Hand-over after the visit to the toy brand

They sell science kits online to parents of children aged 8 and up, and want a hydraulic robot arm kit in the style of a yellow excavator. The child builds it, fills it with water and works it by hand, with no motor or battery. They plan 30,000 a year, in the middle of the toy price range, so cost matters but it may not feel flimsy.

What it must do:
- Turn through at least 100 degrees, raise and lower, reach out and in, and grip, each from its own control.
- Pick a light box, an 80 mm cube like the brand's other play boxes and supplied with the kit, off the desk 250 mm from the turning centre, and put it on a stack 150 mm high at the same distance.
- Carry 50 g anywhere in its reach and swing.
- Stay where it is when the child lets go.
- Work with a child's thumb: 15 N pushing, 10 N pulling.

Limits:
- It stands free on a desk, without a clamp, on feet no more than 160 mm wide.
- Built, it weighs no more than 500 g.
- Every piece fits a carton of 350 x 250 mm inside. They also want to post single replacements in an envelope of that size.
- It is built without loose glue, with nothing more than a small screwdriver.
- Indoor use, with the odd splash.
- Toy safety to EN 71.

Their returns come from parcels dropped by couriers, from leaks, and from children who give up halfway. Water once filled in should stay in, and a leak must not mean taking the whole arm apart.

The maker is a kit firm that prints, cuts and packs sheet goods and has a small wood and metal shop. Its suppliers do moulding, pressings, turned parts, rubber, foam and catalogue fittings.

## Design

## What a child's thumb can lift

Water passes on force but adds none, so the thumb sets the design. I use one pair of 10 ml syringes per motion: one is the control, the other the cylinder. The bore is 14.5 mm, or 165 mm². A 15 N push makes 15 / 165 = 0.09 MPa, or 0.9 bar, and a hard push of 25 N makes 1.5 bar; the push-on hose has still to be tested at that. A pull relies on air pressure and can never pass 165 mm² x 0.101 MPa = 16.7 N. The heaviest job must therefore be a push.

The upper arm is 180 mm long. The forearm is 152.5 mm to the jaw pivots, and the pads' middles lie 84 mm further on. The shoulder moves from 22 to 82 degrees above level, and the elbow bends from 90 to 122 degrees. To take the box off the desk at 250 mm, the shoulder stands at about 28 degrees and the elbow at 94. For the 150 mm stack they stand at 67 and 105. Both lie inside the ranges.

The greatest reach is 290 mm from the swivel axis, or 297 mm from the shoulder. There 50 g makes 0.49 N x 0.297 m = 0.15 N m. I estimate about the same again for the arm itself.

## Choices that shape the arm

| Choice | Taken | Also weighed | Why it loses |
|---|---|---|---|
| Frame | Slotted flat board | Moulded plastic | 44 different frame shapes would need 44 cavities |
| Shoulder | Cylinder in front, pushing up | Cylinder behind, pulling | At a 46 mm lever, a pull gives 0.46 N m and a push 0.69; about 0.30 is needed, and friction takes up to 6 N x 0.046 m = 0.28 more |
| Swivel | Rack and gear | Swinging cylinder on a crank | The full 65.5 mm stroke allows a 43 mm crank, whose lever falls to 27.5 mm at 50 degrees: a pull then asks 0.16 / 0.0275 + 5 = 10.8 N, where the larger gear named below asks 9.4. The barrel also needs room to swing |
| Standing | Feet 160 mm wide, and stops on elbow and swivel | Ballast | Not enough alone: on feet of 145 mm the 50 g or so left under the mass limit give 0.05 kg x 9.81 x 0.065 m = 0.032 N m; without the stops the worst load makes 0.117, of which I estimate that the kit's own weight balances only a quarter |

## Four motions, four syringes

| Motion | Least lever | Available | Needed with 50 g, before seal drag |
|---|---|---|---|
| Swivel | 23 mm | 10 N: 0.23 N m | about 0.16 N m, estimated |
| Shoulder | 46 mm | 15 N: 0.69 N m | about 0.30 N m, estimated |
| Elbow | 42 mm | 10 N: 0.42 N m | 0.49 N x 0.237 m = 0.12 N m, plus the forearm |
| Jaws | linkage | 10 N at the slider | 1 to 2 N a pad expected, to be tested |

**Swivel.** A gear of module 2 with 23 teeth has a pitch radius of 23 mm, so 100 degrees take 40 mm of stroke. Two lugs on the rack run in slots in the deck, whose ends stop the swing at 50 degrees either side. Two gears are stacked and the rack meets both alike. An acetal journal of 26 mm turns in the deck. Its two pegs carry the torque, and a wedge through the web's tenon draws the stack tight. The deck lies between two polypropylene thrust washers, so no board rubs on board there, and walls underneath carry it to the floor.

**Shoulder.** The ram uses 64.9 of the 65.5 mm stroke. The shoulder's post is 33 mm long in a stack of 34, so its screw draws the cheeks against the arm as a light brake.

**Elbow.** The same kind of cylinder rides on the upper arm's back and acts on the forearm's tail. Its side plates have noses that reach 49 mm past the barrel's flange. They meet the forearm's tail when the elbow is bent by 90 degrees and keep it from straightening further. A finger can get in between, where the pull gives some 10 N; that is to be tested with the rest of EN 71.

**Jaws.** A slider on the plunger pulls two short links, which close the jaws. When the jaws open, heels on the links meet before the linkage can go over dead centre, however much water the pair holds.

## Board that varies, joints that must not

I allow for board from 2.3 to 2.7 mm. A slot gripping on thickness would be loose in one batch and split in the next. Mine grip by length, 0.08 mm shorter than the tab. They are 2.7 mm wide at the ends and 2.42 at a waist, which thick board crushes. Many tabs are also locked by a silicone ring in a neck. No loose glue is needed, and a joint can be undone.

| Pieces | Material | Process | What it asks of the shape |
|---|---|---|---|
| Frame, gears, rack, jaws, control box | MDF, 2.5 mm, face printed | Laser cutting | Flat profiles; gears stacked from two |
| Most covers, crate | Foam board, 2 mm | Die cutting, scoring | Folds of 2 mm inside radius |
| Front cover, cowl | Foam board, 2 mm | Laser cutting, scoring | 1.5 mm vents are too fine for our steel rules |
| Pads | Self-adhesive EVA foam, 4 mm | Die cutting | Plain outline with one window |
| Journal | Acetal | Injection moulding | One pull; the gate lies on a flat below the running face |
| Thrust washers | Polypropylene, 0.5 mm | Die cutting | Flat rings |

Bought parts are the eight syringes, PVC hose of 3 x 4.5 mm, twelve nylon M3 binding posts of 5 mm with their screws, four nylon washers and the silicone rings. The posts turn in 5.25 mm holes.

## Fill once, never open again

Each pair is joined, filled and bled before building starts. No hose may then need threading through a hole. The swivel's barrel plates and the upper arm's ties are slit 5 mm or wider for the 4.5 mm hose, and the column's back goes on after the hoses are laid. The filled controls drop from above into open-topped walls.

The base's inside comes first, then the column with the deck caught in its stack, then covers and feet. Forearm, upper arm and the two outer cylinders follow, then the control box and crate. A leaking outer cylinder comes off with its two posts (for the elbow's hose the column's back comes off too), and its control lifts out once the box's top plate and flange wall are off. The gripper's means opening the forearm, and the swivel's the base, which is the worst repair.

## Check against the brief

| Target | Verdict |
|---|---|
| Turn 100 degrees; four controls | Met: 100 degrees between the stops; four controls |
| Desk pick-up at 250 mm, stack of 150 mm | Met for reach and height |
| 80 mm box | Met for width: the jaws open to 145 mm between the pads' middles and 115 mm between their rear edges, the narrowest place. Missed for setting it down level, until the pads named below are worked out; the hold is to be tested |
| 50 g anywhere | Met by estimate: the rams can lift it, and at the worst pose the kit's weight sets 0.087 N m against the load's 0.067; a tipping test must confirm it |
| Stays when let go | To be tested, after the change to the brake named below |
| Child's thumb, 15 and 10 N | Met by estimate for the shoulder, whose push asks up to (0.30 + 0.28) / 0.046 = 12.6 N, and for the elbow, whose pull asks up to (0.12 + 0.05) / 0.042 + 5 = 9.0 N, with 0.05 N m estimated for the forearm; but turning by a pull with 50 g at full reach asks about 7 N plus 5 N of seal drag: missed there; friction to be tested |
| Free-standing, feet up to 160 mm | Met: 160 mm |
| Up to 500 g | Met by estimate as drawn: 384 g, plus up to 4 x 10.8 = 43 g of water in the syringes and 3.2 m x 7.1 g/m = 23 g in the hoses, makes 450 g; to be weighed again with the wider base named below and any ballast |
| Carton and envelope, 350 x 250 mm | Met: floor 249 x 160 mm; crate wall about 308 x 80 mm flat |
| No loose glue, small screwdriver | Met: tabs, rings and self-adhesive pads; only the posts' slotted screws need a tool |
| Water stays in | Pairs are never opened; leaks to be tested |
| A leak does not mean taking the whole arm apart | Met: at worst the base is opened, or the forearm and the covers over its hose |
| Splashes, courier drops, EN 71, not flimsy, a child finishing the build | To be tested, the splashes on sealed board |
| Middle price, 30,000 a year | Not costed; the cost and the laser time at that number must be worked out before release |

**Tipping.** With an elbow that straightens to 62 degrees, the arm would reach 351 mm. At 60 degrees of swing the load would then hang 304 mm to the side, 239 mm beyond the skid's edge on feet of 145 mm: 0.49 N x 0.239 m = 0.117 N m, far more than the kit's weight balances. A load chart won't hold up the arm, so stops keep the elbow bent by at least 90 degrees and the swivel within 50 either side, and the feet are 160 mm wide.

At the full reach of 290 mm the load makes 0.49 N x (0.290 x sin 50° - 0.072) m = 0.074 N m. The arm's own weight hangs further out when the shoulder is lower, so the worst pose is at about 33 degrees, with a reach of 273 mm: there the load makes 0.49 N x (0.273 x sin 50° - 0.072) m = 0.067 N m. Against it I estimate 0.152 kg x 9.81 x 0.066 m = 0.098 N m from the base and 0.051 x 9.81 x 0.048 = 0.024 from the column and its cylinder, less 0.119 x 9.81 x 0.030 = 0.035 for the arm, which leaves 0.087. The spare 0.02 N m is thin for a jerk, so a tipping test must confirm it. The 50 g left under the mass limit are kept for the wider base named below, and for ballast if the test asks for it.

The instructions give 50 g as the most to lift. They also have the child check that the arm swings equally far to both sides, because a gear set one tooth off shifts the whole swing by 360 / 23 = 16 degrees.

**Turning.** The gear must have 36 teeth, in a wider base: the pull becomes 0.16 / 0.036 + 5 = 9.4 N, and 100 degrees take 63 mm of stroke. With 0.6 N to spare on two estimates, that isn't shown to be enough: the swivel's friction and the seal drag must be measured, and the swivel's friction lowered if they come out higher. The rack and its barrel then lie 13 mm further out, and the deck, walls, slots and covers round them have still to be worked out.

**Holding.** With 50 g the shoulder asks about 4.8 N at the ram, against some 6 N of seal and brake friction. Both are estimates, and the margin is thin. Thin board takes most of the brake away: the post squeezes each side by 0.5 mm on board of 2.5 mm, but by only 0.1 mm at 2.3 mm. The post's length must therefore be matched to the board, and the friction measured on the thinnest.

**No wrist.** The jaws tilt with the forearm, by about 28 degrees between desk and stack, so the box can land on an edge. A driven wrist would need a fifth pair. Instead the pads must turn freely on the jaws and be parallel at 80 mm, and the instructions must have the box gripped above its middle, so that it hangs level; the pads' hold is to be tested. The pads' pivots, the jaws' tips and the point where the closing pads meet have still to be worked out. The model that follows has neither these pads nor the larger gear, and can't be released without both.

**Pads.** They are parallel only at a gap of 16 mm. They hold the 80 mm box by their rear edges, where the foam gives.

**Damp.** The board's cut edges are bare, so a leak left standing will swell them. They must be sealed before the kit is packed, and the slots' fit set again with the sealer on; neither is in the model yet.

design.py (build123d, millimetres) builds the pieces and their assembly, and ends with product, the parts list, where each made piece names the folder of its shop programs. Its other words: bodies: what moves as one, the first standing still; joins: how the copies of a body hold; joints: a tree, each at 0 in the pose drawn; stops: copies that meet at the end of a range; loops: pins that close a linkage; couples: gears, screws, belts and cables; cables: drawn only; order: each copy with the way it comes from, and how far; show: about six seconds of the product at work; beside: lies by the product; yearly: how many are made in a year; spec: the ratings, loads, sizes and flows of such a product; drives: what moves each axis; tools: tool points with their payload. Part 1 of 2:

FILE: design.py
"""Hydraulic robot arm kit: a laser-cut board frame under die-cut foam-board covers, moved by four pairs of syringes."""

from math import acos, asin, atan2, cos, degrees, dist, pi, radians, sin, sqrt, tan

from build123d import *

# Sizes are along the robot: x forward from the swivel axis, y to its left, z up.

# Stock and joints
T = 2.5  # fibreboard, bought with its face printed
FOAM = 2
FOLD_R = 2  # foam board is packed flat and folded by hand along its scores; the folds are round
GRIP = 0.08  # a slot in fibreboard is this much shorter than its tab, and as much narrower at its waist
SLOT_PLAY = 0.2  # at its ends a slot passes the thickest board, which only has to crush the waist
FOAM_GRIP = 0.5  # a slot in foam is this much shorter than its tab, and holds by that
PLAY = 0.25  # between plates that move past each other
TAB, LONG_TAB = 10, 14
TAB_R = 1
PROUD = 1.5  # a tab beyond a cover
COVER_R, CLEAR = 2, 1  # a cover's corners, and its room round what it passes
CORD = 1.6  # silicone lock ring
NECK = 0.5  # notch in each edge of a tab, for its ring
HEAD = 3.5  # a ringed tab beyond the plate that it locks
VENT_W, VENT_PITCH, VENTS = 1.5, 4, 4

# Nylon binding posts, M3: the screw tightens on the post's end, so the outer plates stay on their shoulders and the inner ones free
POST_D, POST_HEAD_D, POST_HEAD_H = 5, 11.5, 2
SCREW_D, SCREW_PITCH, SCREW_L, POST_BORE = 3, 0.5, 6, 6.5
WASHER_BORE, WASHER_D, SHIM = 5.3, 10, 0.5
POST_HEAD_R, POST_SLOT, LEAD_IN = 1, (0.8, 0.5), 0.3
POST_HOLE = POST_D + PLAY
SHOULDER_DRAW = 1  # the shoulder's post is this much short: its screw draws the cheeks against the arm's springy sides, as a brake

# Syringe, 10 ml, with a Luer slip nozzle (ISO 80369-7: 6% taper, 4 across at the tip)
BARREL_D, BORE_D, BARREL_L, BARREL_END = 16.5, 14.5, 84, 1.2
FLANGE_L, FLANGE_W, FLANGE_T = 30, 18, 2
NOZZLE_L, NOZZLE_D, NOZZLE_BORE, LUER = 9, 4, 2, 0.06
DISC_D, DISC_T = 16, 2
ROD_W, ROD_NECK, ROD_TAPER, RIB = 13.2, 9, (6, 14), 1
PLUNGER_L, STOPPER_L, STOPPER_WAIST = 100, 6, 0.5
SHUT = PLUNGER_L - BARREL_L + BARREL_END  # flange to thumb disc, pushed home: room for a fingertip (ISO 7886-1: 12.5 or more)
STROKE = 65.5  # 10.8 ml, until the plunger's rear guide disc meets the retaining bead in the barrel's mouth
BEAD_D, BEAD_L, GUIDE_DISC_D = 13.5, 2, 14.2
HOSE_D = 4.5  # soft PVC tube 3 x 4.5, for a Luer slip
HOSE_SLIT = 5  # a hose is laid in from the side, so that a filled pair is never opened

# Base
FLOOR_Z, DECK_Z = 11, 39.5
FLOOR_TOP, DECK_TOP = FLOOR_Z + T, DECK_Z + T
FRONT_X, REAR_X = 52, -143
STRAIGHT_Y, WAIST_Y, BULGE_Y, FLOOR_Y = -48, 2, 35, 54
NOSE = [(46, STRAIGHT_Y), (FRONT_X, -42), (FRONT_X, 20), (40, BULGE_Y)]
FLANK = [NOSE[-1], (-30, BULGE_Y), (-68, WAIST_Y), (REAR_X, WAIST_Y)]
WIDTH = 160
FOOT_X, WING_X, FOOT_L, FOOT_R = 75.5, -113, 45, 5
LEDGE = [(WING_X, FLOOR_Y), (WING_X, WAIST_Y + 5), (REAR_X, WAIST_Y + 5)]  # the floor runs from foot to foot beyond the flank
FOOT_NOSE, NOSE_ROOT_Y, NOSE_TIP_Y = 102, 52, 27
SKID_Y, SKID_L, SKID_FOOT = 71, 85, 20
TOE_Y, TOE_TAB_X, TOE_FROM, TOE_TO, TOE_FOOT = 23, 84, 40, 138, 30
RIB_TIP, RIB_SLOPE, RIB_RELIEF = 4.5, 10, 3
SKIRT_Z, RIM_Z = 8, 45.5
SIDE_TABS, FLOOR_TABS, FRONT_TABS, REAR_TABS = (-115, -52, 22), (-68, 20), (-29, 6), (-38, -8)
FLANK_TABS = [(5, BULGE_Y), (-105, WAIST_Y)]
CORNER_TAB, MERLON_SIDE = 8, 3
FRONT_VENTS = [((10, 33), 10), ((-30, 19.5), 6)]  # middle and length
FRONT_WALL_X, FRONT_WALL_TAB = 37, -28
FRONT_WALL, FRONT_WALL_FEET = (-47, 34), (-30, 15)
FLANK_WALL_L, FLANK_WALL_TABS = 44, (-13, 13)
PILLAR, PILLAR_TURN, PILLAR_W = (28, 24), -51, 18
GIRDER, GIRDER_Y, GIRDER_TABS = (-132, -29), 0.25, (-122, -80, -38)
HOOK_Y, HOOK_Z, HOOK_D, EAR_Y = -59, 29, 7, -69
HOOK_MOUTH = [(HOOK_Z, 2), (35.5, 2), (DECK_Z, 4.5)]  # height and half width
FORK_Z, FORK_TOP = 48, 57
FORK = [(DECK_Z, 17), (RIM_Z, 16), (FORK_Z, 10), (FORK_TOP, 7.5)]

# Swivel drive: rack and gear under the deck
RAM_X, RAM_Y, RAM_Z = -71, -32, 23  # the barrel's flange
MIDDLE_Y = -23  # of the base's narrow part
CRADLE_X, COLLAR_X, CRADLE_W, CRADLE_TABS = -106, -110.5, 42, 12
BULKHEAD_X, SLIT_TURN, COLLAR_MOUTH = -134, -55, 8
RAIL, RAIL_TAB = (-100, -49), -90
TRACK_FROM, TRACK_TO, TRACK_Y, LUG_W, LUG_TOP = -80.45, -31.75, 8, 5, 47  # the track's ends stop the swivel
LUG_X, LUG_PLATE_W, DISC_X = -56.1, 26, -29.5  # with the arm straight ahead
KEEL, KEEL_TABS = (-5.5, 39), (0, 32)  # from the thumb disc
MODULE, TEETH, PRESSURE, BACKLASH = 2, 23, 20, 0.3
PITCH_R = MODULE * TEETH / 2
RACK, RACK_BACK, RACK_GAPS = (-63, 27.4), -38, (6, 5)  # gaps behind and before the middle tooth
RACK_TAIL = (-50, -13)
GUIDE_X, GUIDE_Y, GUIDE_W = (1, 8), -40, 13
TURNTABLE_D, JOURNAL_D, RETAINER_D, SPINDLE_W = 60, 26, 50, 20
JOURNAL_H = T + 2 * SHIM + PLAY  # the deck and its two thrust washers run free on it
PEG_D, PEG_BORE, PEGS = 5, 2.6, [(-6.5, -8), (-6.5, 8)]
CORE_D, CORES, DRAFT, GATE_FLAT = 6, [(-7, 0), (6.2, -4.3), (6.2, 4.3)], 1, 0.3
TURNTABLE_Z = DECK_TOP + SHIM
JOURNAL_Z = TURNTABLE_Z - JOURNAL_H
RETAINER_Z = JOURNAL_Z - T
GEAR_Z = (RETAINER_Z - T, RETAINER_Z - 2 * T)
RACK_Z = GEAR_Z[0] - T / 2  # it meets both gears alike
WEDGE_L, WEDGE_H, WEDGE_ANGLE, WEDGE_DRAW, SPINDLE_END = 28, 6, 6, 1, 19

# Widths: each link's side plates lie just outside those of the next
FORE_Y = 10.5  # to the middle of a side plate
UPPER_Y = FORE_Y + T + PLAY
CHEEK_Y = UPPER_Y + T  # these two rub

# Column
COLUMN_Z = TURNTABLE_Z + T
SHOULDER, CHEEK_R = (-7, 170), 12.5
CHEEK_BACK = SHOULDER[0] - CHEEK_R
CHEEK_KNEE = (20, 70)
CHEEK_TABS, BACK_TABS, WEB_TABS = (-10, 10), (90, 150), (77, 103)
BRACKET, BOSS_R, BRACKET_BAR, BRACKET_FOOT = (46, 122), 8.5, 7, 91
WINDOW_FOOT, WINDOW_TIP = 99, (43, 119)
WEB_TOP, WEB_NOTCH_Z, WEB_NOTCH_W = 112, 84, 11
BACK_FROM, BACK_TO, BACK_W = 74, 183, 39

# Upper arm
UPPER_L, UPPER_R = 180, 11.5
LUG, LUG_R = (121, -13), 9.5
SADDLE = (52, 0)  # the elbow cylinder's post
UPPER_TIES, TIE_TAB, HOSE_HOLE = (24, 69, 145), 8, 12
BELLY, BELLY_TABS, BELLY_NOTCH = (13, 100), (30, 80), [(100, 9), (92, 5)]
SPINE, SPINE_TABS = (64, 150), (78, 130)
UPPER_COVER_W, UPPER_COVER_HORN, RELIEF = 33, 9, 1.5

# Cylinders, from the barrel's flange toward the eye
LIFT_PIVOT, TILT_PIVOT = (-71, 20), (-79, 29.5)
TILT_NOSE = [(3, 2), (49, 2), (46.5, 11), (3, 11)]  # its slanted tip meets the forearm's tail at a bend of 90 degrees
CASE_HALF, CASE_END = 9, -82
TIE_H, END_PLATE_X, END_PLATE_BACK = 2 * CASE_HALF, -77, 12
CROWN = [(-9, CASE_HALF), (-5, 14), (4, 14), (7, 7)]
ARM_ROOT = 12
CASE_COVER_W, CASE_COVER_TO = 30, -10
OUTER_TABS, INNER_TAB, INNER_FROM = (-25, -66), -42, -61
EYE_L, EYE_R, EYE_HALF, EYE_EAR = 13, 9, 10.2, -1

# Forearm
TAIL, FORE_R, CAP_D = -66.5, 12, 25
RAMP = [(24, FORE_R), (35, 19.5)]
HOOD_Z = RAMP[1][1]
RAMP_TAB_AT, RAMP_TAB = 6, 6  # up the ramp, and its width
HOOD_WINDOW = ((77, 6.5), (54, 13))  # middle and size: it lightens the forearm under the cowl
FORE_FACE, FORE_NOSE = 117.5, 135
NOSE_LEAD = (2, 1)  # length and drop of the ramp that leads the slider back onto the noses from wide open
BROW = [(FORE_FACE, 13.5), (115, HOOD_Z)]
GRIP_FLANGE = 112
FORE_TIES = (-46, 35)
TAIL_NOTCH = (11, 20)
COVER_FROM, COVER_TABS, FORE_COVER_W = -62.5, (-48, 4), 30
COWL, COWL_TOP, COWL_TABS, COWL_SIDE_TABS = (47, 110), (36, 116), (61, 98), (58, 92)
COWL_Y, COWL_FOLD_Y, COWL_FOLD_Z, COWL_HEM = 17, 13, 15.5, -12
COWL_VENTS, COWL_VENT_L = (94, 5.5), 17

# Gripper
PALM_Z, PALM_TABS, PALM_NOTCH = -8.5, (72, 122), 143
PALM_WINDOW = ((83, 0), (62, 13))  # middle and size
JAW_Z = PALM_Z + T + SHIM
LINK_Z = JAW_Z + T + SHIM
SPACER_Z = LINK_Z + T + PLAY
SLIDER_Z = SPACER_Z + T
GRIP_Z = SLIDER_Z + T + RIB / 2  # the syringe's axis
JAW_PIVOT, JAW_R = (152.5, 24), 7
JAW_ARM = (12, -14)  # from the pivot to the link's post
JAW_OUTER, JAW_OUTER_R = [(-5.5, 4.3), (33, 52), (81, 31.5)], 28
JAW_INNER, JAW_INNER_R = [(65, 25.5), (35, 38.5), (10.5, 3.5)], 18
JAW_TIP, JAW_TIP_W, JAW_TIP_TURN = (84, 23.5), 26, 22
JAW_TOE_R, JAW_HEEL_R, JAW_CROOK_R = 40, 7, 12
JAW_TEETH, JAW_TOOTH = 5, [(-1.5, 5), (3.5, 0.4)]  # height and half width
LINK_L, LINK_W = 14, 10
LINK_HEEL = (3, 5.5)  # with the jaws open the links' heels meet under the slider, from and to this far behind their posts
SLIDER_PIN, SLIDER_HALF, SLIDER_EAR, SLIDER_FRONT = (11, 6), 13, -6, 17.5
PAD_L, PAD_W, PAD_T, PAD_R, PAD_WINDOW = 44, 40, 4, 2, (20, 9)

# Control box: x along it, nozzles toward -y
BOX_L, BOX_W, BOX_H = 141, 66, 36
BOX_PITCH, BOX_WALL_L, BOX_WALL_H = 28, 133, 28
BOX_Z = BOX_H / 2
NOZZLE_WALL, BOX_FLANGE = -28, 26
BOX_TABS = 19
BOX_HOOK, BOX_NIB = 2, 5  # the flange wall drops this far behind the dividers' hooks, and its nibs end under the top plate
BOX_FLOAT = 0.5  # more room before the hooks, so that they take two walls of the thickest board; the rings take it up
BOX_VEE, BOX_WINDOW = [(51, -BOX_W / 2), (51, -29), (0, -7)], [(17, -2), (46, -15), (46, 11)]
DIVIDER_X = [k * BOX_PITCH for k in range(-2, 3)]
CONTROL_X = [(k - 1.5) * BOX_PITCH for k in range(4)]

# Crate
CRATE, CRATE_RIM, CRATE_TABS = 80, 3, 20

SWIVEL, LIFT, BEND = 13, 57, -91
SWIVEL_RANGE, LIFT_RANGE, BEND_RANGE, JAW_RANGE = (-50, 50), (22, 82), (-122, -90), (-26, 22)
BOX_AT, BOX_TURN = (-81, 162.5), 85
CRATE_AT, CRATE_TURN = (121, 138), 0


def polar(centre, radius, angle):
    return centre[0] + radius * cos(radians(angle)), centre[1] + radius * sin(radians(angle))


def bearing(a, b):
    return degrees(atan2(b[1] - a[1], b[0] - a[0]))


def touch(point, centre, radius, side):
    """Where a line from the point touches the circle."""
    return polar(centre, radius, bearing(centre, point) + side * degrees(acos(radius / dist(point, centre))))


def outline(*points, radius=0, mode=Mode.ADD):
    """A closed outline in the sketch, with its corners rounded."""
    face = Face(Wire.make_polygon(points))
    face = face.fillet_2d(radius, face.vertices()) if radius else face
    add(face if face.normal_at().Z > 0 else -face, mode=mode)


def both_sides(*points):
    """Points on the +y side, then their mirror images on the way back."""
    return [*points, *((x, -y) for x, y in reversed(points) if y)]


def tabs(points, turn, high, width=TAB, ring=False):
    """Tabs that stand out toward "turn"; with ring, a neck and a head follow the plate that they pass."""
    length = high + (HEAD if ring else 0)
    with Locations(*(Pos(*p) * Rot(0, 0, turn) for p in points)):
        with Locations((length / 2 - TAB_R, 0)):
            RectangleRounded(length + 2 * TAB_R, width, TAB_R if length > T else TAB_R / 2)
        if ring:
            with Locations(*((high + CORD / 2, s * (width / 2 - NECK + CORD / 2)) for s in (-1, 1))):
                Circle(CORD / 2, mode=Mode.SUBTRACT)


def slots(points, turn=0, width=TAB):
    """Waisted slots for tabs, with their length toward "turn". Their ends grip cut edge on cut edge, whatever the board's thickness."""
    x, end, waist = (width - GRIP) / 2, (T + SLOT_PLAY) / 2, (T - GRIP) / 2
    with Locations(*(Pos(*p) * Rot(0, 0, turn) for p in points)):
        outline(*both_sides((-x, end), (0, waist), (x, end)), mode=Mode.SUBTRACT)


def cutouts(points, turn, length, width):
    with Locations(*points):
        Rectangle(length, width, rotation=turn, mode=Mode.SUBTRACT)


def foam_slots(points, turn=0, width=TAB):
    cutouts(points, turn, width - FOAM_GRIP, T - GRIP)


def flange_slot(point):
    cutouts([point], 90, FLANGE_W - GRIP, FLANGE_T - GRIP)


def window(middle, size):
    with Locations(middle):
        SlotOverall(*size, mode=Mode.SUBTRACT)


def holes(points, diameter=POST_HOLE):
    with Locations(*points):
        Circle(diameter / 2, mode=Mode.SUBTRACT)


def keyhole(point, diameter, turn, mouth=HOSE_SLIT):
    """A hole that is open toward "turn"."""
    holes([point], diameter)
    with Locations(Pos(*point) * Rot(0, 0, turn)):
        Rectangle(diameter + CLEAR, mouth, align=(Align.MIN, Align.CENTER), mode=Mode.SUBTRACT)


def headings(points):
    """At each point of a line: the way on which it is reached, and the turn there."""
    ways = [bearing(a, b) for a, b in zip(points, points[1:])]
    return list(zip([ways[0], *ways], [0, *((b - a + 180) % 360 - 180 for a, b in zip(ways, ways[1:])), 0]))


def printed_face(points):
    """The right face of a foam-board strip whose left face follows the points."""
    return [polar(p, FOAM / cos(radians(turn / 2)), way + turn / 2 - 90) for p, (way, turn) in zip(points, headings(points))]


def folded(points):
    """The section of a foam-board strip whose left face follows the points."""
    right = printed_face(points)
    face = Face(Wire.make_polygon([*points, *reversed(right)]))
    for a, b, (_, turn) in zip(points, right, headings(points)):
        for corner, inside in ((a, turn > 0), (b, turn < 0)) if turn else ():
            face = face.fillet_2d(FOLD_R if inside else FOLD_R + FOAM, [face.vertices().sort_by_distance((*corner, 0))[0]])
    return face


# ---------------------------------------------------------------- base

CRADLE_Y = [MIDDLE_Y - CRADLE_TABS, MIDDLE_Y + CRADLE_TABS]
RAIL_Y = [RAM_Y - FORE_Y, RAM_Y + FORE_Y]
KEEL_Y, RACK_TOP, RACK_TIPS = RAM_Y + (RIB + T) / 2 + PLAY, RACK_Z + T, MODULE - PITCH_R
SKIDS = [(x, s * SKID_Y) for x in (FOOT_X, WING_X) for s in (-1, 1)]
TOES = [(TOE_TAB_X, s * TOE_Y) for s in (-1, 1)]
GUIDES = [(x, GUIDE_Y) for x in GUIDE_X]
COVER_TAB = FOAM + PROUD
CORNER, CORNER_WAY = [(a + b) / 2 for a, b in zip(*NOSE[2:])], bearing(*NOSE[2:]) - 90
# A wall stands behind the flank's cover each side of its corner: the middle of each, and its heading
FLANK_WALLS = [(polar(polar(FLANK[1], FLANK_WALL_L / 2 + CLEAR, turn), T / 2 + PLAY, turn + inward), turn) for turn, inward in ((0, -90), (bearing(*FLANK[1:3]), 90))]


def make_floor():
    with BuildPart() as part:
        with BuildSketch():
            outline((REAR_X, STRAIGHT_Y), (FOOT_X, STRAIGHT_Y), (FOOT_X, FLOOR_Y), *LEDGE)
            with Locations((FOOT_X, 0), (WING_X, 0)):
                RectangleRounded(FOOT_L, WIDTH, FOOT_R)
            outline(*both_sides((FOOT_X, NOSE_ROOT_Y), (FOOT_X + FOOT_L / 2, NOSE_ROOT_Y), (FOOT_NOSE, NOSE_TIP_Y)))
            tabs([(x, STRAIGHT_Y) for x in FLOOR_TABS], -90, COVER_TAB, LONG_TAB)
            tabs([(REAR_X, REAR_TABS[1])], 180, COVER_TAB)
            slots(SKIDS + TOES + [(RAIL_TAB, y) for y in RAIL_Y] + [(x, GIRDER_Y) for x in GIRDER_TABS])
            slots([(RAM_X, y) for y in RAIL_Y], 0, LONG_TAB)
            slots(GUIDES + [(x, y) for x in (CRADLE_X, BULKHEAD_X) for y in CRADLE_Y] + [(COLLAR_X, MIDDLE_Y)] + [(FRONT_WALL_X, y) for y in FRONT_WALL_FEET], 90)
            for middle, turn in FLANK_WALLS:
                slots([polar(middle, x, turn) for x in FLANK_WALL_TABS], turn)
            slots([PILLAR], PILLAR_TURN)
        extrude(amount=T)
    return part.part


def make_deck():
    with BuildPart() as part:
        with BuildSketch():
            outline((REAR_X, STRAIGHT_Y), *NOSE, *FLANK[1:], radius=FOLD_R + CLEAR)
            tabs([(x, STRAIGHT_Y) for x in SIDE_TABS], -90, COVER_TAB, LONG_TAB)
            tabs(FLANK_TABS, 90, COVER_TAB, LONG_TAB)
            tabs([(FRONT_X, y) for y in FRONT_TABS], 0, COVER_TAB)
            tabs([CORNER], CORNER_WAY, COVER_TAB, CORNER_TAB)
            tabs([(REAR_X, y) for y in REAR_TABS], 180, COVER_TAB)
            holes([(0, 0)], JOURNAL_D + 2 * PLAY)
            with Locations(*(((TRACK_FROM + TRACK_TO) / 2, MIDDLE_Y + s * TRACK_Y) for s in (-1, 1))):
                SlotOverall(TRACK_TO - TRACK_FROM, LUG_W + 2 * PLAY, mode=Mode.SUBTRACT)
            slots(GUIDES + [(CRADLE_X, y) for y in CRADLE_Y] + [(COLLAR_X, MIDDLE_Y), (BULKHEAD_X, MIDDLE_Y), (FRONT_WALL_X, FRONT_WALL_TAB)], 90)
            slots([PILLAR], PILLAR_TURN)
        extrude(amount=T)
    return part.part


def rib_profile(start, end, foot, seat_from, seat_to):
    """A rib that stands on two feet, with a seat for the floor."""
    top = [(seat_to, FLOOR_Z), (seat_to, FLOOR_TOP), (end - RIB_SLOPE, FLOOR_TOP), (end, RIB_TIP), (end, 0)]
    sole = [(end - foot, 0), (end - foot - RIB_RELIEF, RIB_RELIEF), (start + foot + RIB_RELIEF, RIB_RELIEF), (start + foot, 0), (start, 0), (start, RIB_TIP)]
    heel = [(start + RIB_SLOPE, FLOOR_TOP), (seat_from, FLOOR_TOP), (seat_from, FLOOR_Z)] if seat_from else [(start + RIB_SLOPE, FLOOR_Z)]
    return top + sole + heel


def make_skid():
    with BuildPart() as part:
        with BuildSketch():
            outline(*rib_profile(-SKID_L / 2, SKID_L / 2, SKID_FOOT, -FOOT_L / 2, FOOT_L / 2))
            tabs([(0, FLOOR_Z)], 90, T, ring=True)
        extrude(amount=T)
    return part.part


def make_toe():
    with BuildPart() as part:
        with BuildSketch():
            outline(*rib_profile(TOE_FROM, TOE_TO, TOE_FOOT, None, FOOT_NOSE))
            tabs([(TOE_TAB_X, FLOOR_Z)], 90, T, ring=True)
        extrude(amount=T)
    return part.part


def upright(left, right):
    """The outline of a plate between floor and deck."""
    outline((left, FLOOR_TOP), (right, FLOOR_TOP), (right, DECK_Z), (left, DECK_Z))


def make_pillar():
    with BuildPart() as part:
        with BuildSketch():
            upright(-PILLAR_W / 2, PILLAR_W / 2)
            tabs([(0, DECK_Z)], 90, T, ring=True)
            tabs([(0, FLOOR_TOP)], -90, T, ring=True)
        extrude(amount=T)
    return part.part


def make_girder():
    """The wall behind the flank's cover: it stiffens the floor's narrow waist and carries the deck."""
    with BuildPart() as part:
        with BuildSketch():
            upright(*GIRDER)
            tabs([(x, FLOOR_TOP) for x in GIRDER_TABS], -90, T, ring=True)
        extrude(amount=T)
    return part.part


def make_front_wall():
    """Carries the deck where the arm leans on it; its tab ends flush with the deck, and the rack's nose passes its window."""
    with BuildPart() as part:
        with BuildSketch():
            upright(*FRONT_WALL)
            tabs([(FRONT_WALL_TAB, DECK_Z)], 90, T)
            tabs([(y, FLOOR_TOP) for y in FRONT_WALL_FEET], -90, T, ring=True)
            cutouts([((RACK_BACK + RACK_TIPS) / 2, RACK_Z + T / 2)], 0, RACK_TIPS - RACK_BACK + 2 * CLEAR, T + 2 * CLEAR)
        extrude(amount=T)
    return part.part


def make_flank_wall():
    """Carries the deck's edge round the bulge when the arm swings to that side."""
    with BuildPart() as part:
        with BuildSketch():
            upright(-FLANK_WALL_L / 2, FLANK_WALL_L / 2)
            tabs([(x, FLOOR_TOP) for x in FLANK_WALL_TABS], -90, T)
        extrude(amount=T)
    return part.part


def make_rack_guide():
    with BuildPart() as part:
        with BuildSketch():
            upright(GUIDE_Y - GUIDE_W / 2, GUIDE_Y + GUIDE_W / 2)
            tabs([(GUIDE_Y, DECK_Z)], 90, T, ring=True)
            tabs([(GUIDE_Y, FLOOR_TOP)], -90, T, ring=True)
            with Locations((RACK_BACK - PLAY, RACK_Z + T / 2)):  # the rack's back runs in this notch
                Rectangle(GUIDE_W, T + 2 * PLAY, align=(Align.MIN, Align.CENTER), mode=Mode.SUBTRACT)
        extrude(amount=T)
    return part.part


def make_barrel_cradle():
    with BuildPart() as part:
        with BuildSketch():
            upright(MIDDLE_Y - CRADLE_W / 2, MIDDLE_Y + CRADLE_W / 2)
            tabs([(y, DECK_Z) for y in CRADLE_Y], 90, T + HEAD)
            tabs([(y, FLOOR_TOP) for y in CRADLE_Y], -90, T)
            keyhole((RAM_Y, RAM_Z), BARREL_D + PLAY, SLIT_TURN)
        extrude(amount=T)
    return part.part


def make_barrel_collar():
    with BuildPart() as part:
        with BuildSketch():
            upright(MIDDLE_Y - CRADLE_W / 2, MIDDLE_Y + CRADLE_W / 2)
            tabs([(MIDDLE_Y, DECK_Z)], 90, T + HEAD)
            tabs([(MIDDLE_Y, FLOOR_TOP)], -90, T)
            keyhole((RAM_Y, RAM_Z), BARREL_D + PLAY, -90, COLLAR_MOUTH)
        extrude(amount=T)
    return part.part


def make_bulkhead():
    """Carries the swivel barrel; its ear stands out of the side and holds a hose."""
    with BuildPart() as part:
        with BuildSketch():
            upright(EAR_Y, WAIST_Y)
            tabs([(MIDDLE_Y, DECK_Z)], 90, T, ring=True)
            tabs([(y, FLOOR_TOP) for y in CRADLE_Y], -90, T, ring=True)
            keyhole((RAM_Y, RAM_Z), BARREL_D + PLAY, SLIT_TURN)
            holes([(HOOK_Y, HOOK_Z)], HOOK_D)
            outline(*((HOOK_Y + y, z) for z, y in both_sides(*HOOK_MOUTH)), mode=Mode.SUBTRACT)
        extrude(amount=T)
    return part.part


def make_ram_rail():
    """One each side of the swivel barrel, whose flange stands in the notch; the rack's tail slides on the inner one."""
    top = RACK_Z - PLAY
    with BuildPart() as part:
        with BuildSketch():
            outline((RAIL[0], FLOOR_TOP), (RAIL[1], FLOOR_TOP), (RAIL[1], top), (RAIL[0], top), radius=TAB_R)
            tabs([(RAIL_TAB, FLOOR_TOP)], -90, T, ring=True)
            tabs([(RAM_X, FLOOR_TOP)], -90, T + HEAD, LONG_TAB)
            with Locations((RAM_X, RAM_Z - FLANGE_W / 2)):
                Rectangle(FLANGE_T + PLAY, FLANGE_L, align=(Align.CENTER, Align.MIN), mode=Mode.SUBTRACT)
        extrude(amount=T)
    return part.part


def make_keel():
    """Stiffens the rack and slides on the floor. The thumb disc pushes its body and pulls its finger."""
    back, front = KEEL
    sole, finger, half = FLOOR_TOP + PLAY, RAM_Z + RIB, (DISC_T + PLAY) / 2
    with BuildPart() as part:
        with BuildSketch():
            outline((back, finger), (half, finger), (half, sole), (front, sole), (front, RACK_Z), (back, RACK_Z))
            tabs([(x, RACK_Z) for x in KEEL_TABS], 90, T, ring=True)
            with Locations((0, RAM_Z)):
                Rectangle(2 * half, DISC_D, mode=Mode.SUBTRACT)
        extrude(amount=T)
    return part.part


def make_lug_plate():
    """Stands on the rack's tail, with two lugs that run in the deck's slots."""
    with BuildPart() as part:
        with BuildSketch():
            outline(*((y, z) for z, y in both_sides((RACK_TOP, LUG_PLATE_W / 2), (DECK_Z - PLAY, LUG_PLATE_W / 2))))
            tabs([(s * TRACK_Y, DECK_Z - PLAY) for s in (-1, 1)], 90, LUG_TOP - DECK_Z, LUG_W)
            tabs([(0, RACK_TOP)], -90, T - PLAY)
        extrude(amount=T)
    return part.part


def make_rack():
    """As it lies in the base with the arm straight ahead."""
    pitch, slope, (start, end) = pi * MODULE, tan(radians(PRESSURE)), RACK
    half = pitch / 4 + BACKLASH / 4
    with BuildPart() as part:
        with BuildSketch():
            outline((start, RACK_BACK), (end - TAB_R, RACK_BACK), (end, RACK_BACK + TAB_R), (end, RACK_TIPS), (RACK_TAIL[0], RACK_TIPS), RACK_TAIL, (start, RACK_TAIL[1]))
            with Locations(*(((k + 0.5) * pitch, -PITCH_R) for k in range(-RACK_GAPS[0], RACK_GAPS[1]))):
                outline(*((x, y) for y, x in both_sides((MODULE, half + MODULE * slope), (-1.25 * MODULE, half - 1.25 * MODULE * slope))), mode=Mode.SUBTRACT)
            slots([(DISC_X + x, KEEL_Y) for x in KEEL_TABS])
            cutouts([(LUG_X, MIDDLE_Y)], 90, TAB + PLAY, 2 * T + 2 * PLAY - GRIP)  # the lug plates stand in it, kept down by the deck
        extrude(amount=T)
    return part.part


def spindle_seat():
    """A slot for the web's tenon, which holds the stack together, and holes for the journal's pegs, which turn it."""
    slots([(0, 0)], 90, SPINDLE_W)
    holes(PEGS, PEG_D - GRIP)


def make_gear():
    base, root, tip = PITCH_R * cos(radians(PRESSURE)), PITCH_R - 1.25 * MODULE, PITCH_R + MODULE

    def flank(radius, side):
        involute = lambda r: degrees(tan(acos(base / r)) - acos(base / r))
        half = 90 / TEETH - degrees(BACKLASH / 4 / PITCH_R) + involute(PITCH_R) - involute(max(radius, base))
        return polar((0, 0), radius, side * half)

    with BuildSketch() as tooth:
        with BuildLine():
            for side in (-1, 1):
                Line(flank(root - MODULE, side), flank(base, side))
                ThreePointArc(flank(base, side), flank(PITCH_R + MODULE / 8, side), flank(tip, side))
            Line(flank(tip, -1), flank(tip, 1))
            Line(flank(root - MODULE, -1), flank(root - MODULE, 1))
        make_face()
    with BuildPart() as part:
        with BuildSketch():
            Circle(root)
            with PolarLocations(0, TEETH, start_angle=90):
                add(tooth.sketch)
            spindle_seat()
        extrude(amount=T)
    return part.part


def spindle_disc(diameter, cheeks=False):
    with BuildPart() as part:
        with BuildSketch():
            Circle(diameter / 2)
            spindle_seat()
            if cheeks:
                slots([(x, s * CHEEK_Y) for x in CHEEK_TABS for s in (-1, 1)])
        extrude(amount=T)
    return part.part


def make_turntable():
    return spindle_disc(TURNTABLE_D, cheeks=True)


def make_journal():
    """The swivel's bush, moulded in acetal: it runs in the deck, and its pegs carry the torque from the gears to the turntable."""
    tips = Plane.XY.offset(GEAR_Z[1] - JOURNAL_Z)
    with BuildPart() as part:
        with BuildSketch(tips):
            with Locations(*PEGS):
                Circle(PEG_D / 2)
        extrude(amount=COLUMN_Z - GEAR_Z[1])
        chamfer(part.edges().filter_by(GeomType.CIRCLE), LEAD_IN)
        with BuildSketch():
            Circle(JOURNAL_D / 2)
            cutouts([(0, 0)], 90, SPINDLE_W + SLOT_PLAY, T + SLOT_PLAY)
            cutouts([(JOURNAL_D / 2, 0)], 90, JOURNAL_D, 2 * GATE_FLAT)  # the gate's scar lies below the running face
            holes(CORES, CORE_D)
        extrude(amount=JOURNAL_H)
        with BuildSketch(tips):
            with Locations(*PEGS):
                Circle(PEG_BORE / 2)
        extrude(amount=TURNTABLE_Z - GEAR_Z[1], taper=DRAFT, mode=Mode.SUBTRACT)
    return part.part


def make_thrust_washer():
    return washer(RETAINER_D, JOURNAL_D + 2 * PLAY, SHIM)  # one each side of the deck, so that no board rubs on board


def wedge_edge(x):
    return x, GEAR_Z[1] - WEDGE_H - x * tan(radians(WEDGE_ANGLE))


def make_wedge():
    """Pushed through the spindle's end, it draws gears, retainer, journal and turntable tight under the column."""
    with BuildPart() as part:
        with BuildSketch():
            outline(wedge_edge(-WEDGE_L / 2), wedge_edge(WEDGE_L / 2), (WEDGE_L / 2, GEAR_Z[1]), (-WEDGE_L / 2, GEAR_Z[1]), radius=TAB_R)
        extrude(amount=T)
    return part.part


def make_retainer():
    return spindle_disc(RETAINER_D)  # bears under the deck when the arm leans


def make_side_cover():
    wing = (WING_X - FOOT_L / 2 - PLAY, WING_X + FOOT_L / 2 + PLAY)
    with BuildPart() as part:
        with BuildSketch():
            outline((REAR_X, SKIRT_Z), (NOSE[0][0], SKIRT_Z), (NOSE[0][0], RIM_Z), (REAR_X, RIM_Z), radius=COVER_R)
            ear = BULKHEAD_X + T / 2 + PLAY
            outline((wing[0], 0), (wing[1], 0), (wing[1], FLOOR_TOP), (ear, FLOOR_TOP), (ear, DECK_Z), (wing[0], DECK_Z), mode=Mode.SUBTRACT)
            foam_slots([(x, DECK_Z + T / 2) for x in SIDE_TABS] + [(x, FLOOR_Z + T / 2) for x in FLOOR_TABS], 0, LONG_TAB)
        extrude(amount=FOAM)
    return part.part


def make_rear_cover():
    """The elbow's hose lies in its fork; the swivel barrel stands out through its arch."""
    left, right = STRAIGHT_Y - 2 * FOAM, WAIST_Y + 2 * FOAM
    with BuildPart() as part:
        with BuildSketch():
            outline((left, SKIRT_Z), (right, SKIRT_Z), (right, RIM_Z), (left, RIM_Z), radius=COVER_R)
            outline(*((MIDDLE_Y + y, z) for z, y in both_sides(*FORK)), radius=COVER_R)
            with Locations((MIDDLE_Y, FORK_TOP)):
                SlotCenterToCenter(2 * (FORK_TOP - FORK_Z), HOSE_D + CLEAR, rotation=90, mode=Mode.SUBTRACT)
            foam_slots([(y, DECK_Z + T / 2) for y in REAR_TABS] + [(REAR_TABS[1], FLOOR_Z + T / 2)])
            keyhole((RAM_Y, RAM_Z), BARREL_D + CLEAR, -90, BARREL_D + CLEAR)
        extrude(amount=FOAM)
    return part.part


def make_front_cover():
    """Folded round the base's nose; it stands on the floor."""
    front, corner = Plane.YZ.offset(FRONT_X), Plane(Pos(*CORNER) * Rot(0, 0, CORNER_WAY) * Plane.YZ.location)
    with BuildPart() as part:
        extrude(folded(NOSE), amount=DECK_TOP + CLEAR - FLOOR_TOP, dir=(0, 0, 1))
        for face, places, width in ((front, FRONT_TABS, TAB), (corner, [0], CORNER_TAB)):
            with BuildSketch(face):
                tabs([(y, DECK_TOP - FLOOR_TOP) for y in places], 90, RIM_Z - DECK_TOP, width + 2 * MERLON_SIDE)
            extrude(amount=FOAM)
            with BuildSketch(face):
                with Locations(*((y, DECK_Z + T / 2 - FLOOR_TOP) for y in places)):
                    Rectangle(width - FOAM_GRIP, T - GRIP)
            extrude(amount=FOAM, mode=Mode.SUBTRACT)
        with BuildSketch(front):
            for (y, z), length in FRONT_VENTS:
                with Locations((y, z - FLOOR_TOP)), GridLocations(VENT_PITCH, 0, VENTS, 1):
                    SlotOverall(length, VENT_W, rotation=90)
        extrude(amount=FOAM, mode=Mode.SUBTRACT)
    return part.part


def make_flank_cover():
    """Folded along the bulge that houses the gear; it stands on the floor."""
    with BuildPart() as part:
        extrude(folded(FLANK), amount=RIM_Z - FLOOR_TOP, dir=(0, 0, 1))
        with Locations(*((x, y + FOAM / 2, DECK_Z + T / 2 - FLOOR_TOP) for x, y in FLANK_TABS)):
            Box(LONG_TAB - FOAM_GRIP, 2 * FOAM, T - GRIP, mode=Mode.SUBTRACT)
    return part.part


# ---------------------------------------------------------------- column

CHEEK_NECK = touch(CHEEK_KNEE, SHOULDER, CHEEK_R, 1)


def cheek_front(z):
    (x0, z0), (x1, z1) = CHEEK_KNEE, CHEEK_NECK
    return x0 + (x1 - x0) * (z - z0) / (z1 - z0), z


def cheek_blank():
    outline((CHEEK_BACK, COLUMN_Z), (CHEEK_KNEE[0], COLUMN_Z), CHEEK_KNEE, CHEEK_NECK, SHOULDER, (CHEEK_BACK, SHOULDER[1]))
    with Locations(SHOULDER):
        Circle(CHEEK_R)


def make_cheek():
    top, foot = BRACKET[1] + BOSS_R, cheek_front(BRACKET_FOOT)
    with BuildPart() as part:
        with BuildSketch():
            outline(cheek_front(top), foot, touch(foot, BRACKET, BOSS_R, 1), BRACKET, (BRACKET[0], top))
            outline(cheek_front(top - BRACKET_BAR), cheek_front(WINDOW_FOOT), WINDOW_TIP, (BRACKET[0], top - BRACKET_BAR), mode=Mode.SUBTRACT)
            with Locations(BRACKET):
                Circle(BOSS_R)
            cheek_blank()
            tabs([(x, COLUMN_Z) for x in CHEEK_TABS], -90, T - PLAY)
            tabs([(CHEEK_BACK, z) for z in BACK_TABS], 180, COVER_TAB)
            slots([(0, z) for z in WEB_TABS], 90)
            holes([SHOULDER, BRACKET])
        extrude(amount=T)
    return part.part


def make_cheek_cover():
    with BuildPart() as part:
        with BuildSketch():
            cheek_blank()
            foam_slots([(0, WEB_TABS[0])], 90)
            holes([SHOULDER], POST_HEAD_D + RELIEF)
        extrude(amount=FOAM)
    return part.part


def make_web():
    """Joins the cheeks; its tenon holds the column down on the swivel's stack."""
    half, eye = CHEEK_Y - T / 2, (wedge_edge(T / 2)[1], GEAR_Z[1] + WEDGE_DRAW)
    with BuildPart() as part:
        with BuildSketch():
            outline(*((y, z) for z, y in both_sides((SPINDLE_END, SPINDLE_W / 2 - TAB_R), (SPINDLE_END + TAB_R, SPINDLE_W / 2), (COLUMN_Z, SPINDLE_W / 2), (COLUMN_Z, half), (WEB_TOP, half))))  # tenon
            slots([(0, sum(eye) / 2)], 90, eye[1] - eye[0])
            for side, turn in ((1, 0), (-1, 180)):
                tabs([(side * half, WEB_TABS[0])], turn, T + COVER_TAB)
                tabs([(side * half, WEB_TABS[1])], turn, T)
            with Locations((0, WEB_TOP)):
                SlotCenterToCenter(2 * (WEB_TOP - WEB_NOTCH_Z), WEB_NOTCH_W, rotation=90, mode=Mode.SUBTRACT)
        extrude(amount=T)
    return part.part


def make_column_back():
    with BuildPart() as part:
        with BuildSketch():
            with Locations((0, (BACK_FROM + BACK_TO) / 2)):
                RectangleRounded(BACK_W, BACK_TO - BACK_FROM, COVER_R)
            foam_slots([(s * CHEEK_Y, z) for s in (-1, 1) for z in BACK_TABS], 90)
        extrude(amount=FOAM)
    return part.part


def washer(diameter, bore=POST_HOLE, thick=T):
    with BuildPart() as part:
        with BuildSketch():
            Circle(diameter / 2)
            holes([(0, 0)], bore)
        extrude(amount=thick)
    return part.part


def make_bracket_spacer():
    return washer(2 * BOSS_R)


# ---------------------------------------------------------------- upper arm


def make_upper_side():
    with BuildPart() as part:
        with BuildSketch():
            with Locations((UPPER_L / 2, 0)):
                SlotCenterToCenter(UPPER_L, 2 * UPPER_R)
            with Locations(LUG):
                Circle(LUG_R)
            tabs([(x, -UPPER_R) for x in BELLY_TABS], -90, FOAM + PLAY, LONG_TAB)
            tabs([(x, UPPER_R) for x in SPINE_TABS], 90, FOAM + PLAY, LONG_TAB)
            slots([(x, 0) for x in UPPER_TIES], 90, TIE_TAB)
            holes([(0, 0), SADDLE, LUG, (UPPER_L, 0)])
        extrude(amount=T)
    return part.part


def make_upper_tie():
    half = UPPER_Y - T / 2
    with BuildPart() as part:
        with BuildSketch():
            Rectangle(2 * half, 2 * UPPER_R)
            tabs([(half, 0)], 0, T + COVER_TAB, TIE_TAB)
            tabs([(-half, 0)], 180, T + COVER_TAB, TIE_TAB)
            keyhole((0, 0), HOSE_HOLE, 90)  # open toward the spine
        extrude(amount=T)
    return part.part


def make_upper_cover():
    with BuildPart() as part:
        with BuildSketch():
            outline((BELLY[0], -UPPER_R), (UPPER_L, -UPPER_R), (UPPER_L, UPPER_R), (UPPER_COVER_HORN, UPPER_R), (UPPER_COVER_HORN, 0))
            with Locations((UPPER_L, 0)):
                Circle(UPPER_R)
            holes([(0, 0)], 2 * (CHEEK_R + RELIEF))  # clears the cheek
            holes([LUG, SADDLE, (UPPER_L, 0)], POST_HEAD_D + RELIEF)
            foam_slots([(x, 0) for x in UPPER_TIES], 90, TIE_TAB)
        extrude(amount=FOAM)
    return part.part


def make_belly_cover():
    with BuildPart() as part:
        with BuildSketch():
            outline(*both_sides(*((x, UPPER_COVER_W / 2) for x in BELLY), *BELLY_NOTCH), radius=COVER_R)
            foam_slots([(x, s * UPPER_Y) for x in BELLY_TABS for s in (-1, 1)], 0, LONG_TAB)
        extrude(amount=FOAM)
    return part.part


def make_spine_cover():
    with BuildPart() as part:
        with BuildSketch():
            outline(*both_sides(*((x, UPPER_COVER_W / 2) for x in SPINE)), radius=COVER_R)
            foam_slots([(x, s * UPPER_Y) for x in SPINE_TABS for s in (-1, 1)], 0, LONG_TAB)
        extrude(amount=FOAM)
    return part.part


# ---------------------------------------------------------------- cylinders

FORE_HALF = FORE_Y - T / 2


def cylinder_side(pivot, nose=None):
    """The barrel's flange stands in the crown's slot; an arm reaches aside to the pivot, and a nose forward to a stop."""
    x, y = pivot
    with BuildPart() as part:
        with BuildSketch():
            outline(*both_sides((CASE_END, CASE_HALF), *CROWN), radius=TAB_R)
            if nose:
                outline(*nose, radius=TAB_R)
            outline((CASE_END, 0), (x + BOSS_R, 0), (x + BOSS_R, y), (x - BOSS_R, y), (min(CASE_END, x - BOSS_R), ARM_ROOT))
            with Locations(pivot):
                Circle(BOSS_R)
            tabs([(u, -CASE_HALF) for u in OUTER_TABS], -90, COVER_TAB)
            tabs([(INNER_TAB, CASE_HALF)], 90, COVER_TAB)
            flange_slot((0, 0))
            slots([(END_PLATE_X, 0)], 90)
            holes([pivot])
        extrude(amount=T)
    return part.part


def make_lift_side():
    return cylinder_side(LIFT_PIVOT)


def make_tilt_side():
    """Its nose stops the elbow from straightening so far that a load could tip the kit."""
    return cylinder_side(TILT_PIVOT, TILT_NOSE)


def tie_blank(low=-TIE_H / 2, high=TIE_H / 2):
    """A ringed cross plate between two sides."""
    outline(*((y, z) for z, y in both_sides((low, FORE_HALF), (high, FORE_HALF))))
    tabs([(FORE_HALF, 0)], 0, T, ring=True)
    tabs([(-FORE_HALF, 0)], 180, T, ring=True)


def make_end_plate():
    with BuildPart() as part:
        with BuildSketch():
            tie_blank(-TAB / 2, END_PLATE_BACK)
            holes([(0, 0)], BARREL_D + PLAY)  # reaches two thirds round the barrel
        extrude(amount=T)
    return part.part


def case_cover(start, places):
    with BuildPart() as part:
        with BuildSketch():
            outline(*both_sides((start, CASE_COVER_W / 2), (CASE_COVER_TO, CASE_COVER_W / 2)), radius=COVER_R)
            foam_slots([(u, s * FORE_Y) for u in places for s in (-1, 1)])
        extrude(amount=FOAM)
    return part.part


def make_outer_case():
    return case_cover(CASE_END, OUTER_TABS)


def make_inner_case():
    return case_cover(INNER_FROM, [INNER_TAB])


def plunger_seat(back, half, ear):
    """Two ringed ears, a slot for the thumb disc and a slit for the rod's rib."""
    tabs([(ear, half)], 90, 0, ring=True)
    tabs([(ear, -half)], -90, 0, ring=True)
    cutouts([(0, 0)], 90, DISC_D - GRIP, DISC_T - GRIP)
    outline(*both_sides((back, RIB), (0, RIB)), mode=Mode.SUBTRACT)


def make_eye():
    back, front = EYE_EAR - TAB / 2, EYE_EAR + TAB / 2
    with BuildPart() as part:
        with BuildSketch():
            outline(*both_sides((back, EYE_HALF), (front, EYE_HALF), (front, EYE_R), (EYE_L, EYE_R)))
            with Locations((EYE_L, 0)):
                Circle(EYE_R)
            plunger_seat(back, EYE_HALF, EYE_EAR)
            holes([(EYE_L, 0)])
        extrude(amount=T)
    return part.part


# ---------------------------------------------------------------- forearm and gripper

PALM_TOP = PALM_Z + T
RAMP_WAY = bearing(*RAMP)
RAMP_SEAT = polar(RAMP[0], RAMP_TAB_AT, RAMP_WAY)


def make_fore_side():
    nose = SLIDER_Z - PLAY
    with BuildPart() as part:
        with BuildSketch():
            outline((TAIL, -FORE_R), (COWL[0], -FORE_R), (COWL[0], PALM_TOP), (FORE_NOSE, PALM_TOP), (FORE_NOSE, nose - NOSE_LEAD[1]), (FORE_NOSE - NOSE_LEAD[0], nose),
                    (FORE_FACE, nose), *BROW, *RAMP[::-1], (TAIL, FORE_R))
            with Locations((TAIL, 0)):
                Circle(FORE_R)
            tabs([(x, FORE_R) for x in COVER_TABS] + [(x, HOOD_Z) for x in COWL_TABS], 90, COVER_TAB)
            tabs([RAMP_SEAT], RAMP_WAY + 90, COVER_TAB, RAMP_TAB)
            tabs([(x, PALM_TOP) for x in PALM_TABS], -90, T, ring=True)
            slots([(x, 0) for x in FORE_TIES], 90)
            flange_slot((GRIP_FLANGE, GRIP_Z))
            window(*HOOD_WINDOW)
            holes([(0, 0), (TAIL, 0)])
        extrude(amount=T)
    return part.part


def make_tail_tie():
    with BuildPart() as part:
        with BuildSketch():
            tie_blank()
            with Locations((0, -TIE_H / 2)):  # the plunger's eye swings into this notch
                RectangleRounded(*TAIL_NOTCH, 2 * TAB_R, mode=Mode.SUBTRACT)
        extrude(amount=T)
    return part.part


def make_barrel_tie():
    with BuildPart() as part:
        with BuildSketch():
            tie_blank(high=TAB / 2)
            holes([(0, GRIP_Z)], BARREL_D + PLAY)  # the gripper's barrel lies in it
        extrude(amount=T)
    return part.part


def make_tail_cap():
    return washer(CAP_D)


FORE_COVER = [RAMP[1], RAMP[0], (COVER_FROM, FORE_R)]
COWL_SECTION = [(y, z) for z, y in both_sides((COWL_HEM, COWL_Y), (COWL_FOLD_Z, COWL_Y), (HOOD_Z, COWL_FOLD_Y))]


def make_fore_cover():
    """In side view, folded up the ramp; z runs across the forearm."""
    with BuildPart() as part:
        extrude(folded(FORE_COVER), amount=FORE_COVER_W / 2, both=True)
        with Locations(*((x, FORE_R + FOAM / 2, s * FORE_Y) for x in COVER_TABS for s in (-1, 1))):
            Box(TAB - FOAM_GRIP, 2 * FOAM, T - GRIP, mode=Mode.SUBTRACT)
        with Locations(*(Pos(*RAMP_SEAT, s * FORE_Y) * Rot(0, 0, RAMP_WAY) * Pos(0, FOAM / 2) for s in (-1, 1))):
            Box(RAMP_TAB + CLEAR, 2 * FOAM, T - GRIP, mode=Mode.SUBTRACT)
    return part.part


def make_cowl():
    """Folded over the gripper's barrel; z runs along the forearm."""
    with BuildPart() as part:
        extrude(Pos(0, 0, COWL[0]) * folded(COWL_SECTION), amount=COWL[1] - COWL[0], dir=(0, 0, 1))
        with Locations((0, HOOD_Z + FOAM / 2, sum(COWL_TOP) / 2)):
            Box(2 * FORE_Y + T, FOAM, COWL_TOP[1] - COWL_TOP[0])
        with Locations(*((s * FORE_Y, HOOD_Z + FOAM / 2, x) for x in COWL_TABS for s in (-1, 1))):
            Box(T - GRIP, 2 * FOAM, TAB - FOAM_GRIP, mode=Mode.SUBTRACT)
        with BuildSketch(Plane.ZY):
            with Locations(*((x, PALM_Z + T / 2) for x in COWL_SIDE_TABS)):
                Rectangle(TAB - FOAM_GRIP, T - GRIP)
            with Locations(COWL_VENTS), GridLocations(VENT_PITCH, 0, VENTS, 1):
                SlotOverall(COWL_VENT_L, VENT_W, rotation=90)
        extrude(amount=COWL_Y + FOAM, both=True, mode=Mode.SUBTRACT)
    return part.part

def make_palm():
    """The forearm's floor, whose two horns carry the jaws."""
    x, y = JAW_PIVOT
    with BuildPart() as part:
        with BuildSketch():
            outline(*both_sides((COWL[0] + PLAY, COWL_Y), (COWL[1] + CLEAR, COWL_Y), (FORE_FACE, y + JAW_R), (x, y + JAW_R), (x, y - JAW_R), (PALM_NOTCH, y - JAW_R)))
            with Locations((x, y), (x, -y)):
                Circle(JAW_R)
            for side in (-1, 1):
                tabs([(u, side * COWL_Y) for u in COWL_SIDE_TABS], side * 90, COVER_TAB)
            slots([(u, s * FORE_Y) for u in PALM_TABS for s in (-1, 1)])
            window(*PALM_WINDOW)
            holes([(x, y), (x, -y)])
        extrude(amount=T)
    return part.part


def make_slider():
    back = SLIDER_EAR - TAB / 2
    with BuildPart() as part:
        with BuildSketch():
            outline(*both_sides((back, SLIDER_HALF), (SLIDER_FRONT - TAB_R, SLIDER_HALF), (SLIDER_FRONT, SLIDER_HALF - TAB_R)))
            plunger_seat(back, SLIDER_HALF, SLIDER_EAR)
            holes(both_sides(SLIDER_PIN))
        extrude(amount=T)
    return part.part


def make_link_spacer():
    return washer(LINK_W)  # also centres the elbow's eye in the tail


def make_link():
    """Its heel stops the opening jaws short of dead centre, however much water their pair of syringes holds. It fits either way up."""
    spread = bearing(*grip_ram(JAW_RANGE[1])[:2])
    heel = [swung((-back, SLIDER_PIN[1]), (0, 0), spread) for back in LINK_HEEL]
    with BuildPart() as part:
        with BuildSketch():
            with Locations((LINK_L / 2, 0)):
                SlotCenterToCenter(LINK_L, LINK_W)
            outline(*both_sides(touch(heel[0], (0, 0), LINK_W / 2, -1), *heel))
            holes([(0, 0), (LINK_L, 0)])
        extrude(amount=T)
    return part.part


def make_jaw():
    heel, toe = (polar(JAW_TIP, s * JAW_TIP_W / 2, JAW_TIP_TURN) for s in (-1, 1))
    crook = polar(JAW_ARM, LINK_W / 2, bearing((0, 0), JAW_ARM) + 90)
    with BuildPart() as part:
        with BuildSketch():
            with BuildLine():
                FilletPolyline(*JAW_OUTER, radius=JAW_OUTER_R)
                RadiusArc(JAW_OUTER[-1], toe, -JAW_TOE_R)
                Line(toe, heel)
                RadiusArc(heel, JAW_INNER[0], -JAW_HEEL_R)
                inner = FilletPolyline(*JAW_INNER, radius=JAW_INNER_R)
                RadiusArc(JAW_INNER[-1], crook, -JAW_CROOK_R)
                Polyline(crook, JAW_ARM, (0, 0), JAW_OUTER[0])
            make_face()
            Circle(JAW_R)
            with Locations((JAW_ARM[0] / 2, JAW_ARM[1] / 2)):
                SlotCenterToCenter(dist((0, 0), JAW_ARM), LINK_W, rotation=bearing((0, 0), JAW_ARM))
            edge = inner.wire()
            for k in range(JAW_TEETH):
                along = (k + 0.5) / JAW_TEETH
                with Locations(Pos(edge @ along) * Rot(0, 0, bearing((0, 0), tuple(edge % along)))):
                    outline(*((x, y) for y, x in both_sides(*JAW_TOOTH)))
            tabs([JAW_TIP], JAW_TIP_TURN - 90, T, ring=True)
            holes([(0, 0), JAW_ARM])
        extrude(amount=T)
    return part.part


def make_pad_plate():
    with BuildPart() as part:
        with BuildSketch():
            RectangleRounded(PAD_L, PAD_W, PAD_R)
            slots([(0, 0)])
        extrude(amount=T)
    return part.part


def make_pad():
    with BuildPart() as part:
        with BuildSketch():
            RectangleRounded(PAD_L, PAD_W, PAD_R)
            SlotOverall(*PAD_WINDOW, mode=Mode.SUBTRACT)
        extrude(amount=PAD_T)
    return part.part


# ---------------------------------------------------------------- control box and crate

BARREL_WALL, PLUNGER_WALL = BOX_FLANGE - (FLANGE_T + T) / 2, BOX_FLANGE + (FLANGE_T + T) / 2


def make_box_plate():
    with BuildPart() as part:
        with BuildSketch():
            RectangleRounded(BOX_L, BOX_W, TAB_R)
            outline(*BOX_VEE, *((-x, y) for x, y in BOX_VEE[-2::-1]), mode=Mode.SUBTRACT)
            for side in (-1, 1):
                outline(*((side * x, y) for x, y in BOX_WINDOW), radius=TAB_R / 2, mode=Mode.SUBTRACT)
            slots([(x, s * BOX_TABS) for x in DIVIDER_X[::4] for s in (-1, 1)], 90)
        extrude(amount=T)
    return part.part


def make_nozzle_wall():
    """One toward the nozzles and one behind the flanges; the filled controls drop into them from above."""
    with BuildPart() as part:
        with BuildSketch():
            SlotOverall(BOX_WALL_L, BOX_WALL_H)
            for x in CONTROL_X:
                keyhole((x, 0), BARREL_D + PLAY, 90, BARREL_D + PLAY)
            slots([(x, 0) for x in DIVIDER_X], 90)
        extrude(amount=T)
    return part.part


def make_flange_wall():
    """Takes every pull on a control. It passes the thumb discs and drops behind the hooks of all five tabs."""
    with BuildPart() as part:
        with BuildSketch():
            SlotOverall(BOX_WALL_L, BOX_WALL_H)
            tabs([(x, BOX_WALL_H / 2) for x in CONTROL_X[::3]], 90, (BOX_H - BOX_WALL_H) / 2 - T, BOX_NIB)
            holes([(x, 0) for x in CONTROL_X], BARREL_D + CLEAR)
            cutouts([(x, -BOX_HOOK - PLAY / 2) for x in DIVIDER_X], 90, TAB + PLAY, T + SLOT_PLAY)
        extrude(amount=T)
    return part.part


def divider(high, end=False):
    front, back = NOZZLE_WALL + T / 2, BARREL_WALL - T / 2
    with BuildPart() as part:
        with BuildSketch():
            outline(*both_sides((front, high / 2), (back, high / 2)))
            tabs([(front, 0)], 180, T, ring=True)
            tabs([(back, 0)], 0, 2 * T + FLANGE_T, ring=True)
            cutouts([(PLUNGER_WALL + BOX_FLOAT / 2, TAB / 2)], 0, T + SLOT_PLAY + BOX_FLOAT, 2 * BOX_HOOK)  # the hook
            cutouts([(PLUNGER_WALL + T / 2, TAB / 2)], 0, CORD, 2 * NECK)  # its top runs out into the ring's neck
            if end:
                tabs([(s * BOX_TABS, high / 2) for s in (-1, 1)], 90, T, ring=True)
                tabs([(s * BOX_TABS, -high / 2) for s in (-1, 1)], -90, T, ring=True)  # the box stands on these
        extrude(amount=T)
    return part.part


def make_divider():
    return divider(BOX_WALL_H)


def make_box_end():
    return divider(BOX_H - 2 * T, end=True)


CRATE_IN = CRATE / 2 - FOAM
CRATE_LID_Z = (CRATE_RIM, CRATE - CRATE_RIM - FOAM)
CRATE_SECTION = [(-CRATE_IN, CRATE_IN - PLAY), (-CRATE_IN, -CRATE_IN), (CRATE_IN, -CRATE_IN), (CRATE_IN, CRATE_IN), (-CRATE / 2, CRATE_IN)]


def make_crate_wall():
    with BuildPart() as part:
        extrude(folded(CRATE_SECTION), amount=CRATE, dir=(0, 0, 1))
        with PolarLocations(CRATE_IN + FOAM / 2, 4):
            with Locations(*((0, s * CRATE_TABS, z + FOAM / 2) for s in (-1, 1) for z in CRATE_LID_Z)):
                Box(2 * FOAM, LONG_TAB - FOAM_GRIP, FOAM - GRIP, mode=Mode.SUBTRACT)
    return part.part


def make_crate_lid():
    with BuildPart() as part:
        with BuildSketch():
            RectangleRounded(2 * CRATE_IN, 2 * CRATE_IN, FOLD_R + CLEAR)
            with PolarLocations(CRATE_IN, 4):
                tabs([(0, s * CRATE_TABS) for s in (-1, 1)], 0, FOAM, LONG_TAB)
        extrude(amount=FOAM)
    return part.part
